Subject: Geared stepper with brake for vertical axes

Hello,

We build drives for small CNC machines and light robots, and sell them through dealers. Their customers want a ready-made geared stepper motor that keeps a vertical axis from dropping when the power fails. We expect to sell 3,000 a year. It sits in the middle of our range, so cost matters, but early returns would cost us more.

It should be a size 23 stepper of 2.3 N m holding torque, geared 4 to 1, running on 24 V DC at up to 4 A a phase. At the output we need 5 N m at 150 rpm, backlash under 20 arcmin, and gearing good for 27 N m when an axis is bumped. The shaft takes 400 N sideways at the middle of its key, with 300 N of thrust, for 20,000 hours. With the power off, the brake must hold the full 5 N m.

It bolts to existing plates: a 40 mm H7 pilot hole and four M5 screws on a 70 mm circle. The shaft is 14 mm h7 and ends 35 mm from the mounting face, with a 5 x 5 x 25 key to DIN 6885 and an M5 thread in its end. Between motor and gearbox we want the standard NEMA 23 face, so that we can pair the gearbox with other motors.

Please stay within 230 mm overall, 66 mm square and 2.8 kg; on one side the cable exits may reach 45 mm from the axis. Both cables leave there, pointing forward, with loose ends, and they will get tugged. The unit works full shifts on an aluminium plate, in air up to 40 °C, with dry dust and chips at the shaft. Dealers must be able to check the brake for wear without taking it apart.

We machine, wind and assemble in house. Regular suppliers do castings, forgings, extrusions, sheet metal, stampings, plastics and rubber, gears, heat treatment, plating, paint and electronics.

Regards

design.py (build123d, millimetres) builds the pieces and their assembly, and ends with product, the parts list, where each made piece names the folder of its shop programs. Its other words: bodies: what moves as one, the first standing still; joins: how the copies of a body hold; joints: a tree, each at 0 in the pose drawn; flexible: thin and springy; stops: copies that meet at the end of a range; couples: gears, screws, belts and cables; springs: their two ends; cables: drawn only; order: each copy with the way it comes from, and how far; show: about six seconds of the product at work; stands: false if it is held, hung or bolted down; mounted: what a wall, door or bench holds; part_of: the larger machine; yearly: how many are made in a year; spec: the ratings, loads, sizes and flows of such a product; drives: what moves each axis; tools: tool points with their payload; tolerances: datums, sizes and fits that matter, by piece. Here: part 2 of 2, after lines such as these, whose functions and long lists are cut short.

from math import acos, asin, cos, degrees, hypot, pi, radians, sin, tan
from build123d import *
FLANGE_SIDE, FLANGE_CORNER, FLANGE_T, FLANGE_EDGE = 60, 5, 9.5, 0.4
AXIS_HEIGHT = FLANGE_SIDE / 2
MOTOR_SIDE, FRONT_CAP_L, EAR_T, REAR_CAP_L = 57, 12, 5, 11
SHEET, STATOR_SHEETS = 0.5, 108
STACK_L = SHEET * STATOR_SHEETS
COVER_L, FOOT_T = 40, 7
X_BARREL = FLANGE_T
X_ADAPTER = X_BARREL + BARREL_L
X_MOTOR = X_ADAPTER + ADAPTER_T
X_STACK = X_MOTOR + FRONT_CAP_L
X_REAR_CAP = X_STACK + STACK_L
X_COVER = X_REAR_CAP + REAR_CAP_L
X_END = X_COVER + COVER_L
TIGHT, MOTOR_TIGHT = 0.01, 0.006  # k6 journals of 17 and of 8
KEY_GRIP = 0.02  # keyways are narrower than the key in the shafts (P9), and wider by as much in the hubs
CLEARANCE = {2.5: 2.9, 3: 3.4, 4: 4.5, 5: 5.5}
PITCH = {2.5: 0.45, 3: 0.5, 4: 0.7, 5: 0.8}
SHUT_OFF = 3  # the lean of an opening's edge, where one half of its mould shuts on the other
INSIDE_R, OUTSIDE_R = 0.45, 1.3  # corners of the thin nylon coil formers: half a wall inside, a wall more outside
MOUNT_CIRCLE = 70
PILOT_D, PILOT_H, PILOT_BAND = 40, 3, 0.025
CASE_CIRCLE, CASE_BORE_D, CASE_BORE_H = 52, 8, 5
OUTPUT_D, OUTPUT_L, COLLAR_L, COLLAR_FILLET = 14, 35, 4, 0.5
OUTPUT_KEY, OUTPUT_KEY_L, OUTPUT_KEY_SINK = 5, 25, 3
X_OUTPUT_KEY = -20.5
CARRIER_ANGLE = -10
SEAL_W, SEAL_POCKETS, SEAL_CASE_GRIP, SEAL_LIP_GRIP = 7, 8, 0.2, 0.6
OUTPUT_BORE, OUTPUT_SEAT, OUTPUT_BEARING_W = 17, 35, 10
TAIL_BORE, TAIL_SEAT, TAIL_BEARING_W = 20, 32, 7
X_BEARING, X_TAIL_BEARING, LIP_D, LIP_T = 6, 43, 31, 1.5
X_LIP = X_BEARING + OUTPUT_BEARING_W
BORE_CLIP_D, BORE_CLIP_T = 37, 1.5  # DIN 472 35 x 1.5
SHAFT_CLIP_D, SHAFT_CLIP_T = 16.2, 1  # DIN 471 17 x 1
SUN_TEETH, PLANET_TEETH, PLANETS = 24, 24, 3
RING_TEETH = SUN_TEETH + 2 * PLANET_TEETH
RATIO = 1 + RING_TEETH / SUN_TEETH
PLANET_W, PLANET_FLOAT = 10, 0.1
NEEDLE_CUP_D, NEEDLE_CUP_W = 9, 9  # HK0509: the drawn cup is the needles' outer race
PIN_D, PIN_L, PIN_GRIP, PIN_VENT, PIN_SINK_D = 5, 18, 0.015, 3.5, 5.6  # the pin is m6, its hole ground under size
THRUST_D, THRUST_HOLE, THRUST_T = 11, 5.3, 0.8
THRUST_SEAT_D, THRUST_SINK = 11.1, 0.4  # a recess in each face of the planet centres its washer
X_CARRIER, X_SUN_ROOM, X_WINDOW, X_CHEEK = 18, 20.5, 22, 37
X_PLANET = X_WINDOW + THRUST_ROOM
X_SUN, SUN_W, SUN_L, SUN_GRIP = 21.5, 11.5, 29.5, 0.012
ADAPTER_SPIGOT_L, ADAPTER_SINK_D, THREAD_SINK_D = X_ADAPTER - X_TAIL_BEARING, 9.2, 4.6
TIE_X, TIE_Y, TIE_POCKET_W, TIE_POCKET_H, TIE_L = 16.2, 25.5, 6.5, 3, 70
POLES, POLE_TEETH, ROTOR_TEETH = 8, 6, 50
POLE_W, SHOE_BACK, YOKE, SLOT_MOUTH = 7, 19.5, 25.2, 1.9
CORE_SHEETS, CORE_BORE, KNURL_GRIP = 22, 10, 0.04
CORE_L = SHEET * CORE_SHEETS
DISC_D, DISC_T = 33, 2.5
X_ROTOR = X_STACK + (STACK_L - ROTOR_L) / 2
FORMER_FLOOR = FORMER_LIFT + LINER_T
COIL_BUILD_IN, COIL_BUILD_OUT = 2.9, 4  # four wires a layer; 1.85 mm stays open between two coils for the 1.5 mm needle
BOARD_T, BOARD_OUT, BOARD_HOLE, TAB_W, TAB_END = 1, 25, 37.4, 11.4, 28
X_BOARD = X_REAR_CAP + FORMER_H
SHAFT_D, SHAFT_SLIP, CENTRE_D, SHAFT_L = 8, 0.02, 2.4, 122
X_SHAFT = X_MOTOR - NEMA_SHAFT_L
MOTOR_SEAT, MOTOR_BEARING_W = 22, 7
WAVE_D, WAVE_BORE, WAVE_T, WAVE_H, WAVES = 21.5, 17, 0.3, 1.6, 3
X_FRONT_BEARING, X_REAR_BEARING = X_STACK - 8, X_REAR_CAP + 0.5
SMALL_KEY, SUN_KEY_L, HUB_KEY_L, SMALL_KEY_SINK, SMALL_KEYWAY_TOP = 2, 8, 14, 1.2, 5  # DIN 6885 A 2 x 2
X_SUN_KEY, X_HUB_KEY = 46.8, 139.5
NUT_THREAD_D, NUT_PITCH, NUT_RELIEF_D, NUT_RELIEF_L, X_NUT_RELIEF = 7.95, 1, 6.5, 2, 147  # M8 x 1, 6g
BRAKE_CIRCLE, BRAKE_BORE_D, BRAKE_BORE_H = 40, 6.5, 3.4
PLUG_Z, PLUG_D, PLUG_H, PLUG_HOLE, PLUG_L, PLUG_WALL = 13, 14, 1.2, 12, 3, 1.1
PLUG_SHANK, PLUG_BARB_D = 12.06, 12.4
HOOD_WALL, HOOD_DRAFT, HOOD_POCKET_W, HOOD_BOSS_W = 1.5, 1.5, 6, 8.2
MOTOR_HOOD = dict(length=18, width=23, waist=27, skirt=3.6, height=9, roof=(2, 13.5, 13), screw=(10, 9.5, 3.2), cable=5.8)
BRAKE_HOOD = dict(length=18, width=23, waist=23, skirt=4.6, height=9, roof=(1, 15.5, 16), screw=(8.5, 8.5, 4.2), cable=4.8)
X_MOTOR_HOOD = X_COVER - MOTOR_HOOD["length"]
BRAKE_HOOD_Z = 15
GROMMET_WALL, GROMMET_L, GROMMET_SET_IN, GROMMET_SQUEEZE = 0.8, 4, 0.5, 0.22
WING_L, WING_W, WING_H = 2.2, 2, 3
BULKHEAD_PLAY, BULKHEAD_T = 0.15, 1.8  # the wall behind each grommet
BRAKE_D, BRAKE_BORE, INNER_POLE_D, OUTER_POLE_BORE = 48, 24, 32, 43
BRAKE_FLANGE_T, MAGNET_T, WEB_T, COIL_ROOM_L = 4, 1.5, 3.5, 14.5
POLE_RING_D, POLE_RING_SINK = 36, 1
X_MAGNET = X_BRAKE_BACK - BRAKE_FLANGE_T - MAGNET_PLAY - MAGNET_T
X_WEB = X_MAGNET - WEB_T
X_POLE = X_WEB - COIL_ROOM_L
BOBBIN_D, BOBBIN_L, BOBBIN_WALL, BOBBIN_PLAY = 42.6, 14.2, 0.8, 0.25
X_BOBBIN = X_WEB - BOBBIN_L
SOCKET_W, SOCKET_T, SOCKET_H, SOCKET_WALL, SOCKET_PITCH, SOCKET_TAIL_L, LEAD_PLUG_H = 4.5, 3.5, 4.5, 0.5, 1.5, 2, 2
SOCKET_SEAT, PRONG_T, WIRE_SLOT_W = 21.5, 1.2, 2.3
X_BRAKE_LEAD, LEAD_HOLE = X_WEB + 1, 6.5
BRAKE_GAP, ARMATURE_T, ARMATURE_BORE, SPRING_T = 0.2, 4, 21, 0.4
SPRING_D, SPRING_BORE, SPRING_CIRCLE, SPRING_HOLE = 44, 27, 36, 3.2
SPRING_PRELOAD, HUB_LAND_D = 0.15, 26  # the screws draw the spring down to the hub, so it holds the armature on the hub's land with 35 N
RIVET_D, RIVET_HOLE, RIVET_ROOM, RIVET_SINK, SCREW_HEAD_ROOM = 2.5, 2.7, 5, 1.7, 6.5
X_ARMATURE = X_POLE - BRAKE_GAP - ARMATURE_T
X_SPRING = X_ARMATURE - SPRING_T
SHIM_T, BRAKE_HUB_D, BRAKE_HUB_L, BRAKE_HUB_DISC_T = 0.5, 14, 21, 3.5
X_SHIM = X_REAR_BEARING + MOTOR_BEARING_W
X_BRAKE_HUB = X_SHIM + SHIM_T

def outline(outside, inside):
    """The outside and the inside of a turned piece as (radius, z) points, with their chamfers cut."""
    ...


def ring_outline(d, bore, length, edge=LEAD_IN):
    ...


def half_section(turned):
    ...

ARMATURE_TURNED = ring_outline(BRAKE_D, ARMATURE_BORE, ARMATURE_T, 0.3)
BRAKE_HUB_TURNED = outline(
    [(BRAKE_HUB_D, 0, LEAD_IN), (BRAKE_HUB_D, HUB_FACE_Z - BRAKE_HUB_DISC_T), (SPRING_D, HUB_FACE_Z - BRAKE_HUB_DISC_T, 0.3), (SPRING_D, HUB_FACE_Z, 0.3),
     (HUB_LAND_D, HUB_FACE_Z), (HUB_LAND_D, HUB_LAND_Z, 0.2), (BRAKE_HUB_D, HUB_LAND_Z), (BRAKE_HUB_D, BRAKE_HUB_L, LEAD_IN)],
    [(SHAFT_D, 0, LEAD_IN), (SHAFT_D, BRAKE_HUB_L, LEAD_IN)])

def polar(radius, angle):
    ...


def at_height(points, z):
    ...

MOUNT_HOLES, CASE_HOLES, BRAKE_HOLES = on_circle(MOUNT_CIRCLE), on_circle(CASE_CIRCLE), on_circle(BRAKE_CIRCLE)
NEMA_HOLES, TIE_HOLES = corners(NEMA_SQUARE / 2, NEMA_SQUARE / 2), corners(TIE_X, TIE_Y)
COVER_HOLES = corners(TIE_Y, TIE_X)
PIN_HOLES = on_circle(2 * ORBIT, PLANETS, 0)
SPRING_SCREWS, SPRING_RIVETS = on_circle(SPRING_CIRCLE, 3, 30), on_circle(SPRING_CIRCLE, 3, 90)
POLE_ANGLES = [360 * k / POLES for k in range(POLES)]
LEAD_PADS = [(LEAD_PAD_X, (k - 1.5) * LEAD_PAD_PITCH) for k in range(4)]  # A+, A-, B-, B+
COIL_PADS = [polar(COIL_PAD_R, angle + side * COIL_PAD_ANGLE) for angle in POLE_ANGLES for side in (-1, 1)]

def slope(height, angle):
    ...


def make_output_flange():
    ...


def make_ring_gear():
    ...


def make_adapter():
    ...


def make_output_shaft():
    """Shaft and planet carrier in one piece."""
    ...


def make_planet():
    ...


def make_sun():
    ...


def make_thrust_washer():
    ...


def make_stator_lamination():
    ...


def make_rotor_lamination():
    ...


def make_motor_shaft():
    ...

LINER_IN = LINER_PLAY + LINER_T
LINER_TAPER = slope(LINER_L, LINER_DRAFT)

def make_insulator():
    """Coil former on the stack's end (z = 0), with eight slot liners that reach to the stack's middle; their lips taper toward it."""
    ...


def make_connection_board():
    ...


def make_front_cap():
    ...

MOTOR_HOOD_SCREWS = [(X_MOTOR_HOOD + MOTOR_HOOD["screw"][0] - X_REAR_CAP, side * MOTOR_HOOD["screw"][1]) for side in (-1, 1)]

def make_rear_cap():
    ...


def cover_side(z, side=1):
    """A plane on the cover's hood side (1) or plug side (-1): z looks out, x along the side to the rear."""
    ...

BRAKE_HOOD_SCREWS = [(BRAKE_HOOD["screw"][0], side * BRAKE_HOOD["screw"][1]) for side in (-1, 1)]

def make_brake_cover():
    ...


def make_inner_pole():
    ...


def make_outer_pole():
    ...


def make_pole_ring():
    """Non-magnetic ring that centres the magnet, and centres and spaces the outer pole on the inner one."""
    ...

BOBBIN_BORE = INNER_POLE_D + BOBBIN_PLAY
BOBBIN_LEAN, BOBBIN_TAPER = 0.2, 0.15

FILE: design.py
def make_bobbin():
    """Two prongs on the rear flange carry the socket; the winding's ends reach it through the slot between them."""
    bore, core, rim = BOBBIN_BORE / 2, BOBBIN_BORE / 2 + BOBBIN_WALL + BOBBIN_TAPER, BOBBIN_D / 2
    with BuildPart() as bobbin:
        with BuildSketch(Plane.XZ) as section:
            Polygon((bore, 0), (rim, 0), (rim, BOBBIN_WALL), (core, BOBBIN_WALL + BOBBIN_LEAN), (core, BOBBIN_L - BOBBIN_WALL - BOBBIN_LEAN),
                    (rim, BOBBIN_L - BOBBIN_WALL), (rim, BOBBIN_L), (bore + BOBBIN_TAPER, BOBBIN_L), align=None)
            fillet(section.vertices().group_by(Axis.X)[-2], INSIDE_R)
            fillet(section.vertices().sort_by(Axis.X)[:2], OUTSIDE_R)
        revolve(axis=Axis.Z)
        with Locations((SOCKET_SEAT, 0, BOBBIN_L - BOBBIN_WALL)):
            Box(PRONG_T, SOCKET_W, SOCKET_T, align=(Align.MAX, Align.CENTER, Align.MIN))
        with Locations((core, 0, BOBBIN_L)):
            Box(rim, WIRE_SLOT_W, 2 * SOCKET_T, align=(Align.MIN, Align.CENTER, Align.CENTER), mode=Mode.SUBTRACT)
    return bobbin.part


def make_armature():
    with BuildPart() as armature:
        revolve(half_section(ARMATURE_TURNED), Axis.Z)
        with Locations(*SPRING_SCREWS):
            Hole(SCREW_HEAD_ROOM / 2)
        with Locations(*at_height(SPRING_RIVETS, ARMATURE_T)):
            CounterBoreHole(RIVET_HOLE / 2, RIVET_ROOM / 2, RIVET_SINK)
    return armature.part


def make_brake_spring():
    with BuildPart() as spring:
        with BuildSketch():
            Circle(SPRING_D / 2)
            Circle(SPRING_BORE / 2, mode=Mode.SUBTRACT)
            with Locations(*SPRING_SCREWS):
                Circle(SPRING_HOLE / 2, mode=Mode.SUBTRACT)
            with Locations(*SPRING_RIVETS):
                Circle(RIVET_HOLE / 2, mode=Mode.SUBTRACT)
        extrude(amount=SPRING_T)
    return spring.part


def make_brake_hub():
    with BuildPart() as hub:
        revolve(half_section(BRAKE_HUB_TURNED), Axis.Z)
        with BuildSketch():
            Rectangle(SMALL_KEYWAY_TOP, SMALL_KEY + KEY_GRIP, align=(Align.MIN, Align.CENTER))
        extrude(amount=BRAKE_HUB_L, mode=Mode.SUBTRACT)
        with Locations(*SPRING_SCREWS):
            Hole(3 / 2)
        with Locations(*SPRING_RIVETS):
            Hole(RIVET_ROOM / 2)
    return hub.part


# ---- Plug and hoods, built on the face that they sit on
def make_side_plug():
    """Soft, with two barbed rings that grip the reamed hole."""
    seat = PLUG_SHANK / 2
    barbs = [p for z in (0.8 - PLUG_L, 2 - PLUG_L) for p in ((seat, z - 0.6), (PLUG_BARB_D / 2, z), (PLUG_BARB_D / 2, z + 0.25), (seat, z + 0.45))]
    with BuildPart() as plug:
        with BuildSketch(Plane.XZ) as section:
            Polygon((0, 0), (seat - PLUG_WALL - 0.1, 0), (seat - PLUG_WALL, -PLUG_L), (seat - 0.2, -PLUG_L), *barbs,
                    (seat, 0), (PLUG_D / 2, 0), (PLUG_D / 2, PLUG_H), (0, PLUG_H), align=None)
            fillet(section.vertices().group_by(Axis.X)[-1].sort_by(Axis.Y)[-1], 0.7)
        revolve(axis=Axis.Z)
    return plug.part


def hood_body(hood, inset=0):
    """Skirt and hipped roof; x runs from the cable's mouth to the rear."""
    def plan(z, front, rear, width, waist):
        half = [(front + inset, width / 2 - inset), (hood["screw"][0], waist / 2 - inset), (rear - inset, width / 2 - inset)]
        half = half if hood["waist"] > hood["width"] else half[::2]
        with BuildSketch(Plane.XY.offset(z)) as level:
            Polygon(*[(x, -y) for x, y in half], *half[::-1], align=None)
        return level.sketch

    lean, (front, rear, width) = slope(hood["skirt"], HOOD_DRAFT), hood["roof"]
    with BuildPart() as body:
        loft([plan(0, 0, hood["length"], hood["width"], hood["waist"]),
              plan(hood["skirt"] - inset / 4, lean, hood["length"] - lean, hood["width"] - 2 * lean, hood["waist"] - 2 * lean),
              plan(hood["height"] - inset, front, rear, width + inset, width + inset + (hood["waist"] - hood["width"]) / 4)], ruled=True)
    return body.part


def grommet_outline(hood, inset=0):
    """The D of the grommet, flat on the motor."""
    radius = hood["cable"] / 2 + GROMMET_WALL
    with BuildSketch(Plane.YZ) as shape:
        with Locations((0, radius)):
            Circle(radius - inset)
        Trapezoid(2 * (radius - inset + slope(radius, SHUT_OFF)), radius, 90 - SHUT_OFF, align=(Align.CENTER, Align.MIN))
    return shape.sketch


def hood_room(hood):
    """What the mould's core leaves free: the room for the leads, the corners beside the screw bosses and the mouth.

    A bulkhead stands close behind the grommet and its wings; only the cores pass through its arch.
    """
    along, across, _ = hood["screw"]
    with BuildPart() as room:
        add(hood_body(hood, HOOD_WALL))
        for side in (-1, 1):
            with BuildSketch():
                with Locations((along, side * (across + HOOD_BOSS_W / 2))):
                    Rectangle(HOOD_BOSS_W, 2 * HOOD_BOSS_W)
            extrude(amount=hood["height"], taper=-1, mode=Mode.SUBTRACT)
        with BuildSketch():
            with Locations((GROMMET_L + BULKHEAD_PLAY, 0)):
                Rectangle(BULKHEAD_T, hood["waist"], align=(Align.MIN, Align.CENTER))
        extrude(amount=hood["height"], taper=-1, mode=Mode.SUBTRACT)
        extrude(grommet_outline(hood, GROMMET_SQUEEZE), GROMMET_L, dir=(1, 0, 0))
        extrude(grommet_outline(hood, GROMMET_WALL), GROMMET_L + 2 * BULKHEAD_T, dir=(1, 0, 0))
    return room.part


def hood_pockets(hood):
    along, across, floor = hood["screw"]
    with BuildPart() as pockets:
        for side in (-1, 1):
            with BuildSketch(Plane.XY.offset(floor)):
                with Locations((along, side * (across + HOOD_POCKET_W / 2 - 0.2))):
                    RectangleRounded(HOOD_POCKET_W, 2 * HOOD_POCKET_W - 0.6, HOOD_POCKET_W / 2 - 0.8)
            extrude(amount=hood["height"] - floor, taper=-1)
            with Locations((along, side * across, 0)):
                Cone(CLEARANCE[2.5] / 2 - 0.05, CLEARANCE[2.5] / 2, floor, align=(Align.CENTER, Align.CENTER, Align.MIN))
    return pockets.part


def make_motor_hood():
    with BuildPart() as hood:
        add(hood_body(MOTOR_HOOD))
        add(hood_room(MOTOR_HOOD), mode=Mode.SUBTRACT)
        add(hood_pockets(MOTOR_HOOD), mode=Mode.SUBTRACT)
    return hood.part


def make_brake_hood():
    with BuildPart() as hood:
        add(hood_body(BRAKE_HOOD))
        add(hood_room(BRAKE_HOOD), mode=Mode.SUBTRACT)
        add(hood_pockets(BRAKE_HOOD), mode=Mode.SUBTRACT)
    return hood.part


# ---- Bought parts
def make_ring(d, bore, length, edge=0):
    with BuildPart() as ring:
        revolve(half_section(ring_outline(d, bore, length, edge) if edge else outline([(d, 0), (d, length)], [(bore, 0), (bore, length)])), Axis.Z)
    return ring.part


def raceway(d, width):
    return [(d, 0.35 * width), (d - 0.12 * width, 0.42 * width), (d - 0.12 * width, 0.58 * width), (d, 0.65 * width)]


def make_inner_ring(bore, d, width):
    with BuildPart() as ring:
        revolve(half_section(outline([(d, 0), *raceway(d, width), (d, width)], [(bore, 0, 0.3), (bore, width, 0.3)])), Axis.Z)
    return ring.part


def make_outer_ring(bore, d, width):  # one solid with its balls and seals
    land = d - 0.4 * (d - bore)
    with BuildPart() as ring:
        revolve(half_section(outline([(d, 0, 0.3), (d, width, 0.3)],
                                     [(land, 0), (land, 0.3), (bore, 0.3), *raceway(bore, width), (bore, width - 0.3), (land, width - 0.3), (land, width)])), Axis.Z)
    return ring.part


def make_seal():
    """As it comes: the rubber case is larger than its seat, dust lip and main lip are smaller than the shaft."""
    case, dust_lip, lip = OUTPUT_SEAT + SEAL_CASE_GRIP, OUTPUT_BORE - SEAL_LIP_GRIP / 3, OUTPUT_BORE - SEAL_LIP_GRIP
    with BuildPart() as seal:
        revolve(half_section(outline([(case, 0, 0.3), (case, SEAL_W, 0.6)],
                                     [(21, 0), (20, 1.2), (dust_lip, 0.4), (dust_lip, 1), (19, 2.5), (lip, 5), (19, 6.3),
                                      (22, 6.3), (22, 2.5), (32, 2.5), (32, SEAL_W)])), Axis.Z)
        with BuildSketch():
            Circle(31 / 2)
            Circle(24.5 / 2, mode=Mode.SUBTRACT)
        extrude(amount=0.25, mode=Mode.SUBTRACT)
        with BuildSketch():
            with PolarLocations(13.85, SEAL_POCKETS, 180 / SEAL_POCKETS):
                Rectangle(3, 1.8)
        extrude(amount=1.2, mode=Mode.SUBTRACT)
    return seal.part


def make_circlip(groove, width, thickness, lug):
    """A width over 0 is a ring for a shaft, under 0 for a bore."""
    with BuildPart() as clip:
        with BuildSketch():
            Circle(max(groove / 2, groove / 2 + width))
            Circle(min(groove / 2, groove / 2 + width), mode=Mode.SUBTRACT)
            eyes = [polar(groove / 2 + lug / 2 * (1.05 if width > 0 else -1.05), side * degrees(asin(1.3 * lug / groove))) for side in (-1, 1)]
            with Locations(*eyes):
                Circle(lug / 2)
                Circle(lug / 4.5, mode=Mode.SUBTRACT)
            Rectangle(groove, lug / 2, align=(Align.MIN, Align.CENTER), mode=Mode.SUBTRACT)
        extrude(amount=thickness)
    return clip.part


def make_wave_washer():
    """As fitted, between z = 0 and the bearing."""
    with BuildPart() as wave:
        for k in range(13):
            rise = (WAVE_H - WAVE_T) * (1 - cos(pi * k / 6)) / 2
            with BuildSketch(Plane.XZ.rotated((0, 0, 30 * k / WAVES))):
                with Locations((WAVE_BORE / 2, rise)):
                    Rectangle((WAVE_D - WAVE_BORE) / 2, WAVE_T, align=Align.MIN)
        loft()
    with BuildPart() as washer:
        with PolarLocations(0, WAVES):
            add(wave.part)
    return washer.part


def make_key(size, length):
    """Lies along z about its middle, its underside at x = 0."""
    with BuildPart() as key:
        with BuildSketch(Plane.YZ):
            SlotOverall(length, size, rotation=90)
        extrude(amount=size)
        chamfer(key.edges().group_by(Axis.X)[-1], size / 16)
    return key.part


def make_pin():
    with BuildPart() as pin:
        Cylinder(PIN_D / 2 + TIGHT / 2, PIN_L, align=(Align.CENTER, Align.CENTER, Align.MIN))
        chamfer(pin.edges().filter_by(GeomType.CIRCLE), 0.5)
    return pin.part


COIL_IN = LINER_IN + LINER_TAPER


def make_coil():
    """18 turns of 0.71 mm wire round the pole on x, built higher where the slot widens; z = 0 is the stack's middle."""
    length, width = STACK_L + 2 * FORMER_FLOOR, POLE_W + 2 * COIL_IN
    with BuildPart() as coil:
        for x, build in ((SHOE_BACK + COIL_IN, COIL_BUILD_IN), (YOKE - COIL_IN, COIL_BUILD_OUT)):
            with BuildSketch(Plane.YZ.offset(x)):
                RectangleRounded(width + 2 * build, length + 2 * build, build + 1)
        loft(ruled=True)
        with BuildSketch(Plane.YZ):
            RectangleRounded(width, length, 1)
        extrude(amount=YOKE, mode=Mode.SUBTRACT)
        fillet([e for face in coil.faces().filter_by(Axis.X) for e in face.inner_wires()[0].edges()], INSIDE_R)
    return coil.part


BRAKE_COIL_D = BOBBIN_D - 0.8


def make_brake_coil():
    return make_ring(BRAKE_COIL_D, BOBBIN_BORE + 2 * (BOBBIN_WALL + BOBBIN_TAPER), BOBBIN_L - 2 * (BOBBIN_WALL + BOBBIN_LEAN), INSIDE_R)


def make_grommet(hood):
    """Moulded on the jacket; its wings lie between the hood's front wall and its bulkhead, and take the cable's pull and push."""
    with BuildPart() as grommet:
        extrude(grommet_outline(hood), GROMMET_L - GROMMET_SET_IN, dir=(1, 0, 0))
        with Locations((GROMMET_L - GROMMET_SET_IN, 0, 0)):
            Box(WING_L, hood["cable"] + 2 * (GROMMET_WALL + WING_W), WING_H, align=(Align.MAX, Align.CENTER, Align.MIN))
        with BuildSketch(Plane.YZ):
            with Locations((0, hood["cable"] / 2 + GROMMET_WALL)):
                Circle(hood["cable"] / 2)
        extrude(amount=GROMMET_L, mode=Mode.SUBTRACT)
    return grommet.part


def lead_plug_nose():
    """The plug's section, with the rib that lets it into the socket one way only."""
    with BuildSketch() as nose:
        Rectangle(SOCKET_W - 2 * SOCKET_WALL, SOCKET_T - 2 * SOCKET_WALL)
        Rectangle(1, SOCKET_T / 2, align=(Align.CENTER, Align.MIN))
    return nose.sketch


def make_brake_socket():
    """Stands on z = 0 with its two solder tails below; its contacts aren't drawn"""
    with BuildPart() as socket:
        Box(SOCKET_W, SOCKET_T, SOCKET_H, align=(Align.CENTER, Align.CENTER, Align.MIN))
        extrude(lead_plug_nose().moved(Pos(Z=2 * SOCKET_WALL)), SOCKET_H, mode=Mode.SUBTRACT)
        with GridLocations(SOCKET_PITCH, 0, 2, 1):
            Cylinder(0.25, SOCKET_TAIL_L, align=(Align.CENTER, Align.CENTER, Align.MAX))
    return socket.part


def make_brake_plug():
    """Crimped on the cable's two cores; it shares the socket's origin."""
    with BuildPart() as plug:
        with Locations((0, 0, SOCKET_H)):
            Box(SOCKET_W, SOCKET_T, LEAD_PLUG_H, align=(Align.CENTER, Align.CENTER, Align.MIN))
        extrude(lead_plug_nose().moved(Pos(Z=2 * SOCKET_WALL)), SOCKET_H - 2 * SOCKET_WALL)
    return plug.part


def make_thin_nut(d, flats, height):
    with BuildPart() as nut:
        with BuildSketch():
            RegularPolygon(flats / 2, 6, major_radius=False)
        extrude(amount=height)
        revolve(half_section(outline([(flats - 0.2, 0), (1.2 * flats, 0.8), (1.2 * flats, height - 0.8), (flats - 0.2, height)], [(d, 0), (d, height)])), Axis.Z, mode=Mode.INTERSECT)
    return nut.part


def make_screw(d, length, head, socket=0):
    """head: its (diameter, z) outline, upward; socket: across the flats, or 0 for a cross recess."""
    top = head[-1][1]
    with BuildPart() as screw:
        revolve(half_section(outline([(d, -length, 0.12 * d), *head], [(0, -length), (0, top)])), Axis.Z)
        with BuildSketch(Plane.XY.offset(top)):
            if socket:
                RegularPolygon(socket / 2, 6, major_radius=False)
            else:
                Rectangle(d, d / 4)
                Rectangle(d / 4, d)
        extrude(amount=-0.45 * d, mode=Mode.SUBTRACT)
    return screw.part


def make_cap_screw(d, length):
    head, socket = {3: (5.5, 2.5), 4: (7, 3)}[d]
    return make_screw(d, length, [(d, 0), (head, 0), (head, d, d / 10)], socket)


def make_button_screw(d, length):
    head, socket = 1.9 * d, {3: 2, 4: 2.5}[d]
    return make_screw(d, length, [(d, 0), (head, 0), (head, 0.08 * d), (0.9 * head, 0.22 * d), (0.7 * head, 0.42 * d), (0.42 * head, 0.55 * d)], socket)


def make_pan_screw(d, length):
    head, high = {2.5: (5, 2.1), 3: (5.6, 2.4)}[d]
    return make_screw(d, length, [(d, 0), (head, 0), (head, 0.45 * high), (0.85 * head, 0.78 * high), (0.58 * head, high)])


def make_sunk_screw(d, length):
    return make_screw(d, length, [(d, -0.62 * d), (2.24 * d, 0)], 2.5)


def make_rivet(d, grip):
    dome = [(1.75 * d, 0), (1.4 * d, 0.33 * d), (0.8 * d, 0.54 * d), (0.1 * d, 0.6 * d)]
    with BuildPart() as rivet:
        revolve(half_section(outline([(w, -grip - z) for w, z in dome[::-1]] + [(d, -grip), (d, 0)] + dome, [(0, -grip - 0.6 * d), (0, 0.6 * d)])), Axis.Z)
    return rivet.part


# ---- Places
def at(x, angle=0, offset=(0, 0), flip=False):
    """A piece's place at station x, turned about the axis; flipped, its z looks to the front."""
    return Plane((x, 0, AXIS_HEIGHT), (0, 1, 0), (1, 0, 0)).location * Rot(Z=angle) * Pos(*offset) * Rot(X=180 * flip)


def point(place, *xyz):
    return [round(v, 3) for v in (place * Pos(*xyz)).position]


def way(place, *xyz):
    return [round(v, 4) for v in (place * Pos(*xyz)).position - place.position]


MOTOR_HOOD_PLACE = Plane((X_MOTOR_HOOD, MOTOR_SIDE / 2, AXIS_HEIGHT), (1, 0, 0), (0, 1, 0)).location
BRAKE_HOOD_PLACE = at(X_COVER) * cover_side(BRAKE_HOOD_Z).location
PLUG_PLACE = at(X_COVER) * cover_side(PLUG_Z, -1).location
SOCKET_PLACE = at(X_BRAKE_LEAD) * Plane((SOCKET_SEAT, 0, 0), (0, 1, 0), (1, 0, 0)).location
PLANET_ANGLE = 180 / PLANET_TEETH + CARRIER_ANGLE * SUN_TEETH / PLANET_TEETH
# North, south, south and north cores; the south ones are turned over
CORES = [(X_ROTOR + k * CORE_L + DISC_T * ((k + 1) // 2), k in (1, 2)) for k in range(4)]
RIVET_GRIP = SPRING_T + ARMATURE_T - RIVET_SINK

if __name__ == "__main__":
    stator_lamination, rotor_lamination = make_stator_lamination(), make_rotor_lamination()
    planet, thrust_washer, insulator, coil = make_planet(), make_thrust_washer(), make_insulator(), make_coil()
    motor_inner, motor_outer = make_inner_ring(SHAFT_D, 12.5, MOTOR_BEARING_W), make_outer_ring(12.56, MOTOR_SEAT, MOTOR_BEARING_W)
    needle_bearing, pin = make_ring(NEEDLE_CUP_D, PIN_D + 0.04, NEEDLE_CUP_W, 0.2), make_pin()
    rotor_magnet = make_ring(DISC_D, CORE_BORE + 0.2, DISC_T)
    flange_screw, adapter_screw, motor_screw = make_cap_screw(4, 12), make_sunk_screw(4, 12), make_button_screw(4, 10)
    tie_screw, cover_screw, brake_screw = make_pan_screw(3, TIE_L), make_button_screw(3, 12), make_cap_screw(3, 6)
    spring_screw, rivet = make_button_screw(3, 4), make_rivet(RIVET_D, RIVET_GRIP)
    motor_hood_screw, brake_hood_screw = make_pan_screw(2.5, 6), make_pan_screw(2.5, 8)
    key_seat = (SHAFT_D / 2 - SMALL_KEY_SINK, 0)
    assembly = Compound(children=[
        at(0) * make_output_flange(),  # Output flange-1
        at(X_BARREL) * make_ring_gear(),  # Ring gear-1
        at(X_ADAPTER) * make_adapter(),  # Adapter-1
        *[at(CASE_BORE_H, 0, hole, True) * flange_screw for hole in CASE_HOLES],  # Flange screw
        *[at(X_MOTOR - (ADAPTER_SINK_D - 2.24 * 4) / 2, 0, hole) * adapter_screw for hole in CASE_HOLES],  # Adapter screw
        at(-PILOT_H) * make_seal(),  # Shaft seal-1
        at(X_BEARING - BORE_CLIP_T) * make_circlip(BORE_CLIP_D, -3, BORE_CLIP_T, 5),  # Bore circlip-1
        at(X_BEARING - SHAFT_CLIP_T) * make_circlip(SHAFT_CLIP_D, 2.2, SHAFT_CLIP_T, 3.8),  # Shaft circlip-1
        at(X_BEARING) * make_inner_ring(OUTPUT_BORE, 22.8, OUTPUT_BEARING_W),  # Output bearing inner ring-1
        at(X_BEARING) * make_outer_ring(22.86, OUTPUT_SEAT, OUTPUT_BEARING_W),  # Output bearing outer ring-1
        at(X_TAIL_BEARING) * make_inner_ring(TAIL_BORE, 23.8, TAIL_BEARING_W),  # Carrier bearing inner ring-1
        at(X_TAIL_BEARING) * make_outer_ring(23.86, TAIL_SEAT, TAIL_BEARING_W),  # Carrier bearing outer ring-1
        at(0, CARRIER_ANGLE) * make_output_shaft(),  # Output shaft-1
        at(X_OUTPUT_KEY, CARRIER_ANGLE + 180, (OUTPUT_D / 2 - OUTPUT_KEY_SINK, 0)) * make_key(OUTPUT_KEY, OUTPUT_KEY_L),  # Output key-1
        *[at(X_PLANET, CARRIER_ANGLE, hole) * Rot(Z=PLANET_ANGLE) * planet for hole in PIN_HOLES],  # Planet
        *[at(X_PLANET + (PLANET_W - NEEDLE_CUP_W) / 2, CARRIER_ANGLE, hole) * needle_bearing for hole in PIN_HOLES],  # Needle bearing
        *[at(X_CHEEK - PIN_L, CARRIER_ANGLE, hole) * pin for hole in PIN_HOLES],  # Planet pin
        *[at(X_PLANET + z, CARRIER_ANGLE, hole) * thrust_washer for hole in PIN_HOLES for z in (THRUST_SINK - THRUST_T, PLANET_W - THRUST_SINK)],  # Thrust washer
        at(X_SUN) * make_sun(),  # Sun-1
        at(X_MOTOR) * make_front_cap(),  # Front cap-1
        *[at(X_MOTOR + EAR_T, 0, hole) * motor_screw for hole in NEMA_HOLES],  # Motor screw
        *[at(X_STACK + k * SHEET) * stator_lamination for k in range(STATOR_SHEETS)],  # Stator lamination
        at(X_STACK, flip=True) * insulator,  # Insulator-1
        at(X_REAR_CAP) * insulator,  # Insulator-2
        *[at(X_STACK + STACK_L / 2, angle) * coil for angle in POLE_ANGLES],  # Coil
        at(X_BOARD) * make_connection_board(),  # Connection board-1
        at(X_REAR_CAP) * make_rear_cap(),  # Rear cap-1
        *[at(X_MOTOR + TIE_POCKET_H, 0, hole, True) * tie_screw for hole in TIE_HOLES],  # Tie screw
        at(X_SHAFT) * make_motor_shaft(),  # Motor shaft-1
        *[at(x + (k + over) * SHEET, flip=over) * rotor_lamination for x, over in CORES for k in range(CORE_SHEETS)],  # Rotor lamination
        *[at(x + CORE_L) * rotor_magnet for x, _ in CORES[::2]],  # Rotor magnet
        *[at(x) * motor_inner for x in (X_FRONT_BEARING, X_REAR_BEARING)],  # Motor bearing inner ring
        *[at(x) * motor_outer for x in (X_FRONT_BEARING, X_REAR_BEARING)],  # Motor bearing outer ring
        at(X_FRONT_BEARING - WAVE_H) * make_wave_washer(),  # Wave washer-1
        at(X_SUN_KEY, 0, key_seat) * make_key(SMALL_KEY, SUN_KEY_L),  # Motor key-1
        at(X_HUB_KEY, 0, key_seat) * make_key(SMALL_KEY, HUB_KEY_L),  # Brake key-1
        at(X_SHIM) * make_ring(BRAKE_HUB_D, SHAFT_D + 0.1, SHIM_T),  # Brake shim-1
        at(X_BRAKE_HUB) * make_brake_hub(),  # Brake hub-1
        at(X_BRAKE_HUB + BRAKE_HUB_L) * make_thin_nut(SHAFT_D, 13, 4),  # Hub nut-1
        at(X_SPRING) * make_brake_spring(),  # Brake spring-1
        *[at(X_ARMATURE - SPRING_PRELOAD, 0, hole) * spring_screw for hole in SPRING_SCREWS],  # Spring screw
        at(X_ARMATURE) * make_armature(),  # Armature-1
        *[at(X_SPRING + RIVET_GRIP, 0, hole) * rivet for hole in SPRING_RIVETS],  # Rivet
        at(X_POLE) * make_inner_pole(),  # Inner pole-1
        at(X_POLE) * make_outer_pole(),  # Outer pole-1
        at(X_MAGNET - POLE_RING_SINK) * make_pole_ring(),  # Pole ring-1
        at(X_MAGNET) * make_ring(BRAKE_D, POLE_RING_D + 0.1, MAGNET_T),  # Brake magnet-1
        at(X_BOBBIN) * make_bobbin(),  # Bobbin-1
        at(X_BOBBIN + BOBBIN_WALL + BOBBIN_LEAN) * make_brake_coil(),  # Brake coil-1
        SOCKET_PLACE * make_brake_socket(),  # Brake socket-1
        SOCKET_PLACE * make_brake_plug(),  # Brake plug-1
        at(X_COVER) * make_brake_cover(),  # Brake cover-1
        *[at(X_END - BRAKE_BORE_H, 0, hole) * brake_screw for hole in BRAKE_HOLES],  # Brake screw
        *[at(X_COVER + FOOT_T, 0, hole) * cover_screw for hole in COVER_HOLES],  # Cover screw
        PLUG_PLACE * make_side_plug(),  # Side plug-1
        MOTOR_HOOD_PLACE * make_motor_hood(),  # Motor hood-1
        BRAKE_HOOD_PLACE * make_brake_hood(),  # Brake hood-1
        MOTOR_HOOD_PLACE * Pos(X=GROMMET_SET_IN) * make_grommet(MOTOR_HOOD),  # Motor grommet-1
        BRAKE_HOOD_PLACE * Pos(X=GROMMET_SET_IN) * make_grommet(BRAKE_HOOD),  # Brake grommet-1
        *[MOTOR_HOOD_PLACE * Pos(MOTOR_HOOD["screw"][0], y, MOTOR_HOOD["screw"][2]) * motor_hood_screw for _, y in MOTOR_HOOD_SCREWS],  # Motor hood screw
        *[BRAKE_HOOD_PLACE * Pos(x, y, BRAKE_HOOD["screw"][2]) * brake_hood_screw for x, y in BRAKE_HOOD_SCREWS],  # Brake hood screw
    ])


# ---- The product
def copies(name, count, first=1):
    return [f"{name}-{k}" for k in range(first, first + count)]


def made(folder, material, finish, **more):
    return {"folder": folder, "material": material, "finish": finish, **more}


FRONT, REAR, HOOD_SIDE = [-1, 0, 0], [1, 0, 0], [0, 1, 0]
ON_AXIS = lambda x: [x, 0, AXIS_HEIGHT]
STATOR, ROTOR = copies("Stator lamination", STATOR_SHEETS), copies("Rotor lamination", 4 * CORE_SHEETS)

CORE_PACKS = [ROTOR[k:k + CORE_SHEETS] for k in range(0, len(ROTOR), CORE_SHEETS)]
PLANET_NUMBERS = range(1, PLANETS + 1)


def put(names, side=None, travel=None, **more):
    step = {"put": [names] if isinstance(names, str) else names, **more}
    return {**step, "from": side, "travel": travel} if side else step


def stacked(sheets):
    return [put(sheets[0]), *[put(sheet, REAR, 5) for sheet in sheets[1:]]]


def bearing(name, k=1):
    return [f"{name} bearing inner ring-{k}", f"{name} bearing outer ring-{k}"]


def cable(d, finish, points):
    return {"d": d, "finish": finish, "through": [["frame", p, w] for p, w in points]}


def hood_cable(place, hood, rise, reach):
    """The jacket: straight through its grommet, then forward and away from the motor."""
    high = hood["cable"] / 2 + GROMMET_WALL
    return cable(hood["cable"], "black rubber", [(point(place, GROMMET_L, 0, high), way(place, -1, 0, 0)), (point(place, 0, 0, high), way(place, -1, 0, 0)),
                                                 (point(place, -reach, 0, high + rise), way(place, -cos(0.55), 0, sin(0.55)))])


# Supplies, both from the host's cabinet, whose stop button cuts them together:
#   motor rail, 24 to 48 V, 4 A a phase, from a bipolar chopper: four-core cable, 0.5 mm2, to the board's lead pads;
#     phase A (black, green) runs through coils 1, 3, 5, 7 on the top copper, phase B (red, blue) through 2, 4, 6, 8 on the bottom;
#     coils 3, 4, 7 and 8 are wound the other way round, so the poles of each phase alternate; 0.44 ohm and 2.7 mH a phase
#   brake rail, 24 V, 0.5 A, from the driver's brake output with its surge clamp: two-core cable, red plus, by a keyed plug to the brake coil's socket
# There is no encoder, sensor or fan. Both cables are flying leads, drawn as short ends
MOTOR_CORE_Y = MOTOR_SIDE / 2 + MOTOR_HOOD["cable"] / 2 + GROMMET_WALL
CABLES = [hood_cable(MOTOR_HOOD_PLACE, MOTOR_HOOD, 4, 19.5), hood_cable(BRAKE_HOOD_PLACE, BRAKE_HOOD, 10.5, 22.5)]
CABLES += [cable(1.3, f"{colour} plastic", [([X_MOTOR_HOOD + GROMMET_L, MOTOR_CORE_Y, AXIS_HEIGHT + y / 2], REAR),
                                           (point(at(X_BOARD), x, y, 0), [0.5, -0.87, 0])])
           for colour, (x, y) in zip(("black", "green", "blue", "red"), LEAD_PADS)]
for colour, pin in (("red", -SOCKET_PITCH / 2), ("black", SOCKET_PITCH / 2)):
    CABLES += [cable(1.1, f"{colour} plastic", [(point(BRAKE_HOOD_PLACE, GROMMET_L - 1, -pin, BRAKE_HOOD["cable"] / 2 + GROMMET_WALL), REAR),
                                               (point(BRAKE_HOOD_PLACE, GROMMET_L + 2 * BULKHEAD_T, -pin, BRAKE_HOOD["cable"] / 2 + GROMMET_WALL), REAR),
                                               (point(SOCKET_PLACE, pin, 0, SOCKET_H + LEAD_PLUG_H), way(SOCKET_PLACE, 0, 0, -1))]),
               cable(0.25, "copper", [(point(at(X_WEB - BOBBIN_WALL - BOBBIN_LEAN), SOCKET_SEAT - SOCKET_TAIL_L + 0.3, pin, 0), REAR),
                                      (point(SOCKET_PLACE, pin, 0, 0.3 - SOCKET_TAIL_L), REAR)])]
CABLES += [cable(0.75, "copper", [(point(at(X_BOARD), *pad, -2), REAR), (point(at(X_BOARD), *pad, BOARD_T), REAR)]) for pad in COIL_PADS]

product = {
    "name": "NEMA 23 geared stepper motor with power-off brake",
    "yearly": 3000,
    "pieces": {
        "Output flange": made("output_flange", "aluminium 6061-T6", "aluminium"),
        "Ring gear": made("ring_gear", "alloy steel 42CrMo4", "black paint"),
        "Adapter": made("adapter", "aluminium 6061-T6", "aluminium"),
        "Output shaft": made("output_shaft", "alloy steel 42CrMo4", "steel"),
        "Planet": made("planet", "case-hardening steel 16MnCr5", "steel"),
        "Sun": made("sun", "case-hardening steel 16MnCr5", "steel"),
        "Thrust washer": made("thrust_washer", "spring steel", "steel"),
        "Front cap": made("front_cap", "aluminium A380", "#242220 paint"),
        "Rear cap": made("rear_cap", "aluminium A380", "#242220 paint"),
        "Stator lamination": made("stator_lamination", "electrical steel M400-50A", "#2c2825 paint"),
        "Rotor lamination": made("rotor_lamination", "electrical steel M400-50A", "steel"),
        "Motor shaft": made("motor_shaft", "stainless steel 303", "stainless steel"),
        "Insulator": made("insulator", "PA6-GF30", "white plastic"),
        "Connection board": made("connection_board", "FR4", "green plastic"),
        "Brake hub": made("brake_hub", "free-cutting steel 11SMnPb30", "steel"),
        "Brake spring": made("brake_spring", "spring steel", "blackened steel", flexible=True),
        "Armature": made("armature", "mild steel S235", "steel"),
        "Inner pole": made("inner_pole", "mild steel S235", "steel"),
        "Outer pole": made("outer_pole", "mild steel S235", "steel"),
        "Pole ring": made("pole_ring", "brass C360", "brass"),
        "Bobbin": made("bobbin", "PA6-GF30", "black plastic"),
        "Brake cover": made("brake_cover", "aluminium A380", "#242220 paint"),
        "Side plug": made("side_plug", "rubber EPDM", "black rubber"),
        "Motor hood": made("motor_hood", "PA6-GF30", "black plastic"),
        "Brake hood": made("brake_hood", "PA6-GF30", "black plastic"),
        "Shaft seal": {"bought": "rotary shaft seal TC 17x35x7, NBR on a steel case", "material": "rubber NBR", "finish": "#24452a rubber", "grams": 8},
        "Bore circlip": {"bought": "circlip DIN 472 35x1.5", "material": "spring steel", "finish": "blackened steel", "flexible": True},
        "Shaft circlip": {"bought": "circlip DIN 471 17x1", "material": "spring steel", "finish": "blackened steel", "flexible": True},
        "Output bearing inner ring": {"bought": "BEARING 6003"},
        "Output bearing outer ring": {"bought": "BEARING 6003"},
        "Carrier bearing inner ring": {"bought": "BEARING 6804"},
        "Carrier bearing outer ring": {"bought": "BEARING 6804"},
        "Motor bearing inner ring": {"bought": "BEARING 608"},
        "Motor bearing outer ring": {"bought": "BEARING 608"},
        "Wave washer": {"bought": "wave spring washer 21.5x17x0.3 for a 608 bearing, 2.8 mm free, 53 N at 1.6", "material": "spring steel", "finish": "blackened steel", "flexible": True, "grams": 0.3},
        "Needle bearing": {"bought": "drawn cup needle roller bearing HK0509", "material": "bearing steel 100Cr6", "finish": "steel", "grams": 2},
        "Planet pin": {"bought": "hardened dowel pin ISO 8734 5m6x18", "material": "bearing steel 100Cr6", "finish": "steel"},
        "Output key": {"bought": "parallel key DIN 6885 A 5x5x25", "material": "steel C45", "finish": "blackened steel"},
        "Motor key": {"bought": f"parallel key DIN 6885 A 2x2x{SUN_KEY_L}", "material": "steel C45", "finish": "steel"},
        "Brake key": {"bought": f"parallel key DIN 6885 A 2x2x{HUB_KEY_L}", "material": "steel C45", "finish": "steel"},
        "Brake shim": {"bought": f"shim ring DIN 988 8x14x{SHIM_T}, picked from 0.1 to 1", "material": "steel DC01", "finish": "steel"},
        "Rotor magnet": {"bought": "NdFeB ring magnet 33x10.2x2.5, N42SH, axial", "material": "neodymium", "finish": "nickel", "grams": 14.5},
        "Brake magnet": {"bought": "NdFeB ring magnet 48x36.1x1.5, N42SH, axial", "material": "neodymium", "finish": "nickel", "grams": 9},
        "Coil": {"bought": "enamelled copper wire 0.71 mm, winding of 18 turns, 4 A", "material": "copper", "finish": "copper", "grams": 9},
        "Brake coil": {"bought": "enamelled copper wire 0.21 mm, winding of 800 turns, 24 V 12 W", "material": "copper", "finish": "copper", "grams": 30},
        "Motor grommet": {"bought": "D-shaped cable grommet with wings, moulded on the 5.8 mm cable", "material": "rubber", "finish": "black rubber"},
        "Brake grommet": {"bought": "D-shaped cable grommet with wings, moulded on the 4.8 mm cable", "material": "rubber", "finish": "black rubber"},
        "Brake socket": {"bought": "keyed 2-pin connector header, 1.5 mm pitch, 2 A, 105 C", "material": "PA6-GF30", "finish": "white plastic", "grams": 0.1},
        "Brake plug": {"bought": "keyed 2-pin connector plug with crimp contacts, 1.5 mm pitch, 2 A, 105 C", "material": "PA6-GF30", "finish": "white plastic", "grams": 0.1},
        "Flange screw": {"bought": "ISO4762 M4x12", "finish": "blackened steel"},
        "Adapter screw": {"bought": "ISO10642 M4x12", "finish": "blackened steel"},
        "Motor screw": {"bought": "ISO7380 M4x10", "finish": "blackened steel"},
        "Tie screw": {"bought": f"motor through-bolt M3 x {TIE_L}, pan head with cross recess", "material": "bolt steel 23MnB4", "finish": "zinc steel",
                      "threads": [{"male": True, "d": 3, "pitch": PITCH[3], "from": [0, 0, 20 - TIE_L], "to": [0, 0, -TIE_L]}]},
        "Cover screw": {"bought": "ISO7380 M3x12", "finish": "blackened steel"},
        "Brake screw": {"bought": "ISO4762 M3x6", "finish": "blackened steel"},
        "Spring screw": {"bought": "ISO7380 M3x4"},
        "Hub nut": {"bought": f"ISO4035 M{SHAFT_D}x{NUT_PITCH}"},
        "Rivet": {"bought": f"RIVET {RIVET_D}x{RIVET_GRIP:.1f}"},
        "Motor hood screw": {"bought": "ISO7045 M2.5x6", "finish": "blackened steel"},
        "Brake hood screw": {"bought": "ISO7045 M2.5x8", "finish": "zinc steel"},
    },
    "bodies": {
        "frame": ["Output flange-1"],
        "carrier": ["Output shaft-1", "Output key-1", "Shaft circlip-1", "Output bearing inner ring-1", "Carrier bearing inner ring-1", *copies("Planet pin", PLANETS)],
        **{f"planet {k}": [f"Planet-{k}", f"Needle bearing-{k}", *copies("Thrust washer", 2, 2 * k - 1)] for k in PLANET_NUMBERS},
        "rotor": ["Motor shaft-1", *ROTOR, *copies("Rotor magnet", 2), *copies("Motor bearing inner ring", 2), "Motor key-1", "Sun-1",
                  "Brake key-1", "Brake shim-1", "Brake hub-1", "Hub nut-1", *copies("Spring screw", 3)],
        "armature": ["Armature-1", "Brake spring-1", *copies("Rivet", 3)],
    },
    "joins": [
        ["Shaft seal-1", "Output flange-1", "press"], ["Bore circlip-1", "Output flange-1", "snap"], ["Shaft circlip-1", "Output shaft-1", "snap"],
        ["Output key-1", "Output shaft-1", "press"],
        *[[ring, "Output shaft-1", "press"] for ring in ("Output bearing inner ring-1", "Carrier bearing inner ring-1")],
        *[[f"Needle bearing-{k}", f"Planet-{k}", "press"] for k in PLANET_NUMBERS],
        *[[pin, "Output shaft-1", "press"] for pin in copies("Planet pin", PLANETS)],
        *[[a, b, "glue"] for pack in (STATOR, *CORE_PACKS) for a, b in zip(pack, pack[1:])],  # self-bonding varnish on the strip
        ["Connection board-1", "Insulator-2", "glue"],
        *[[winding, former, "tie"] for winding in copies("Coil", POLES) for former in copies("Insulator", 2)],
        *[[sheet, "Motor shaft-1", "press"] for sheet in ROTOR],
        ["Rotor magnet-1", CORE_PACKS[1][0], "glue"], ["Rotor magnet-2", CORE_PACKS[3][0], "glue"],
        *[[part, "Motor shaft-1", "press"] for part in (*copies("Motor bearing inner ring", 2), "Motor key-1", "Brake key-1", "Sun-1")],
        ["Pole ring-1", "Inner pole-1", "glue"], ["Brake magnet-1", "Inner pole-1", "glue"], ["Outer pole-1", "Brake magnet-1", "glue"], ["Outer pole-1", "Pole ring-1", "glue"],
        ["Bobbin-1", "Outer pole-1", "glue"], ["Brake socket-1", "Bobbin-1", "glue"], ["Brake coil-1", "Bobbin-1", "tie"],  # wound, then potted in resin that isn't drawn
        *[[rivet, part, "stake"] for rivet in copies("Rivet", 3) for part in ("Armature-1", "Brake spring-1")],
        *[[screw, "Brake hub-1", "glue"] for screw in copies("Spring screw", 3)], ["Hub nut-1", "Motor shaft-1", "glue"],  # thread locker
        ["Side plug-1", "Brake cover-1", "press"], ["Brake plug-1", "Brake socket-1", "press"],
    ],
    "joints": [
        {"name": "output", "type": "hinge", "on": "frame", "moves": "carrier", "at": ON_AXIS(X_LIP), "axis": REAR},
        *[{"name": f"planet {k}", "type": "hinge", "on": "carrier", "moves": f"planet {k}", "at": point(at(X_PLANET, CARRIER_ANGLE, hole), 0, 0, PLANET_W / 2), "axis": REAR}
          for k, hole in zip(PLANET_NUMBERS, PIN_HOLES)],
        {"name": "rotor", "type": "hinge", "on": "frame", "moves": "rotor", "at": ON_AXIS(X_STACK + STACK_L / 2), "axis": REAR},
        {"name": "brake", "type": "slide", "on": "rotor", "moves": "armature", "at": ON_AXIS(X_ARMATURE), "axis": REAR, "range": [0, BRAKE_GAP]},
    ],
    "springs": [{"copy": "Brake spring-1", "from": ["rotor", point(at(X_SPRING), *SPRING_SCREWS[0], SPRING_T / 2)], "to": ["armature", point(at(X_SPRING), *SPRING_RIVETS[0], SPRING_T / 2)]}],
    "stops": [{"joint": "brake", "at": 0, "between": ["Armature-1", "Brake hub-1"]}, {"joint": "brake", "at": BRAKE_GAP, "between": ["Armature-1", "Outer pole-1"]}],
    # The rotor drives the output; the couples give the same ratios from the output's side
    "couples": [
        *[{"follows": f"planet {k}", "drive": "output", "ratio": -RING_TEETH / PLANET_TEETH, "between": [f"Planet-{k}", "Ring gear-1"]} for k in PLANET_NUMBERS],
        {"follows": "rotor", "drive": "output", "ratio": RATIO, "between": ["Sun-1", "Planet-1"]},
    ],
    # Peak is the holding torque at rest, 2.3 N m x 4 x 96%. Stepping slowly the motor pulls 6.2 N m at the output, and 5 at 600 rpm on 24 V when warm.
    "drives": [{"joint": "output", "by": [STATOR[STATOR_SHEETS // 2], ROTOR[2 * CORE_SHEETS]], "rated": 5, "peak": 8.8, "speed": 900, "brake": True}],
    "tools": [{"on": "Output shaft-1", "at": ON_AXIS(X_OUTPUT_KEY), "payload_kg": 40}],  # the radial load at the middle of the key
    "cables": CABLES,
    "order": [
        {"group": "stator", "steps": [
            *stacked(STATOR),  # then bonded on a mandrel and honed
            put("Insulator-1", FRONT, 35), put("Insulator-2", REAR, 35),
            *[put(winding, in_place="wound") for winding in copies("Coil", POLES)],
            put("Connection board-1", REAR, 10)]},
        *[{"group": f"core {k}", "steps": stacked(pack)} for k, pack in enumerate(CORE_PACKS, 1)],  # bonded as they leave the die
        {"group": "rotor", "steps": [
            put("Motor shaft-1"), *[put(part, FRONT, 90) for part in ("@core 4", "Rotor magnet-2", "@core 3", "@core 2", "Rotor magnet-1", "@core 1")],
            # The teeth are ground between centres before the bearings go on
            put(bearing("Motor", 1), FRONT, 40), put(bearing("Motor", 2), REAR, 40),
            # The shaft's rear end stands on the anvil while the sun is pressed on
            put("Motor key-1", HOOD_SIDE, 10), put("Sun-1", FRONT, 25)]},
        {"group": "armature", "steps": [
            put("Armature-1"), put("Brake spring-1", FRONT, 10), put(copies("Rivet", 3), REAR, 10),
            put("Brake hub-1", FRONT, 20), put(copies("Spring screw", 3), REAR, 12)]},
        {"group": "brake coil", "steps": [put("Bobbin-1"), put("Brake coil-1", in_place="wound"), put("Brake socket-1", HOOD_SIDE, 10)]},
        # A jig holds the outer pole's slot midway between two screw holes until the glue has set. After potting, both pole faces are ground in one pass.
        {"group": "brake body", "steps": [
            put("Inner pole-1"), put("Pole ring-1", FRONT, 25), put("Brake magnet-1", FRONT, 25), put("Outer pole-1", FRONT, 25), put("@brake coil", FRONT, 25)]},
        {"group": "cover", "steps": [put("Brake cover-1"), put("@brake body", FRONT, 40), put(copies("Brake screw", 4), REAR, 15)]},
        {"group": "motor", "steps": [
            put("Front cap-1"), put("Wave washer-1", REAR, 20), put("@stator", REAR, 15), put("@rotor", REAR, 110), put("Rear cap-1", REAR, 45),
            put(copies("Tie screw", 4), FRONT, 75),
            put("Brake shim-1", REAR, 30), put("Brake key-1", HOOD_SIDE, 10), put("@armature", REAR, 30), put("Hub nut-1", REAR, 10),
            put("@cover", REAR, 30), put(copies("Cover screw", 4), REAR, 45), put("Brake plug-1", HOOD_SIDE, 12),
            # With the coil powered, a feeler gauge checks the gap through the side hole
            put("Side plug-1", way(PLUG_PLACE, 0, 0, 1), 10),
            put("Motor grommet-1", HOOD_SIDE, 10), put("Motor hood-1", HOOD_SIDE, 15), put(copies("Motor hood screw", 2), HOOD_SIDE, 15),
            *[put(part, way(BRAKE_HOOD_PLACE, 0, 0, 1), 15) for part in ("Brake grommet-1", "Brake hood-1", copies("Brake hood screw", 2))]]},
        # Grease keeps the washers in their recesses; each planet gets its pin before the carrier is turned on to the next
        *[{"group": f"planet {k}", "steps": [put(f"Planet-{k}"), put(f"Needle bearing-{k}", REAR, 15),
                                            put(f"Thrust washer-{2 * k - 1}", FRONT, 5), put(f"Thrust washer-{2 * k}", REAR, 5)]} for k in PLANET_NUMBERS],
        {"group": "carrier", "steps": [
            put("Output shaft-1"),
            *[step for k in PLANET_NUMBERS for step in (put(f"@planet {k}", way(at(0, CARRIER_ANGLE + 360 * (k - 1) / PLANETS), 1, 0, 0), 20), put(f"Planet pin-{k}", REAR, 35))],
            put(bearing("Carrier"), REAR, 12)]},
        # A sleeve backs the output bearing's inner ring while the shaft is pressed home to its shoulder, so no load passes through the balls
        put("Output flange-1"), put(bearing("Output"), FRONT, 25), put("Bore circlip-1", FRONT, 15), put("@carrier", REAR, 60),
        put("Shaft circlip-1", FRONT, 45), put("Shaft seal-1", FRONT, 45),
        put("Ring gear-1", REAR, 45), put(copies("Flange screw", 4), FRONT, 20),
        # The gears are packed with grease, which isn't drawn
        put("Adapter-1", REAR, 12), put(copies("Adapter screw", 4), REAR, 15),
        put("@motor", REAR, 40), put(copies("Motor screw", 4), REAR, 120),
        put("Output key-1", way(at(0, CARRIER_ANGLE), -1, 0, 0), 10),
    ],
    "show": [
        {"move": {"brake": BRAKE_GAP}, "seconds": 0.4}, {"move": {"brake": 0}, "seconds": 0.3},
        {"move": {"output": 90}, "seconds": 1}, {"move": {"output": 180}, "seconds": 1}, {"move": {"output": 540}, "seconds": 1.8},
        {"move": {"output": 360}, "seconds": 1.2}, {"move": {"brake": BRAKE_GAP}, "seconds": 0.4},
    ],
    "tolerances": {"Output flange": {"features": [{"at": [(PILOT_D - TIGHT) / 2, 0, -PILOT_H / 2], "size": [TIGHT - PILOT_BAND, TIGHT]}]}},  # pilot 40 h7
    "stands": False, "mounted": ["Output flange-1"], "part_of": "CNC machine or robot axis",
    "spec": {
        "grams": 2300,
        "size": [OUTPUT_L + X_END, None, FLANGE_SIDE],
        "mates": [["Output flange-1", f"PCD {MOUNT_CIRCLE}"], ["Adapter-1", "NEMA 23"]],
        "volts": 24,
        # The gearbox's ratings, which lie above what this motor gives
        "loads": [{"joint": "output", "newton_metres": 27}, {"on": "Output shaft-1", "newtons": 400, "way": [0, 0, -1], "at": ON_AXIS(X_OUTPUT_KEY)},
                  {"on": "Output shaft-1", "newtons": 300, "way": REAR, "at": ON_AXIS(-OUTPUT_L)}],
    },
}
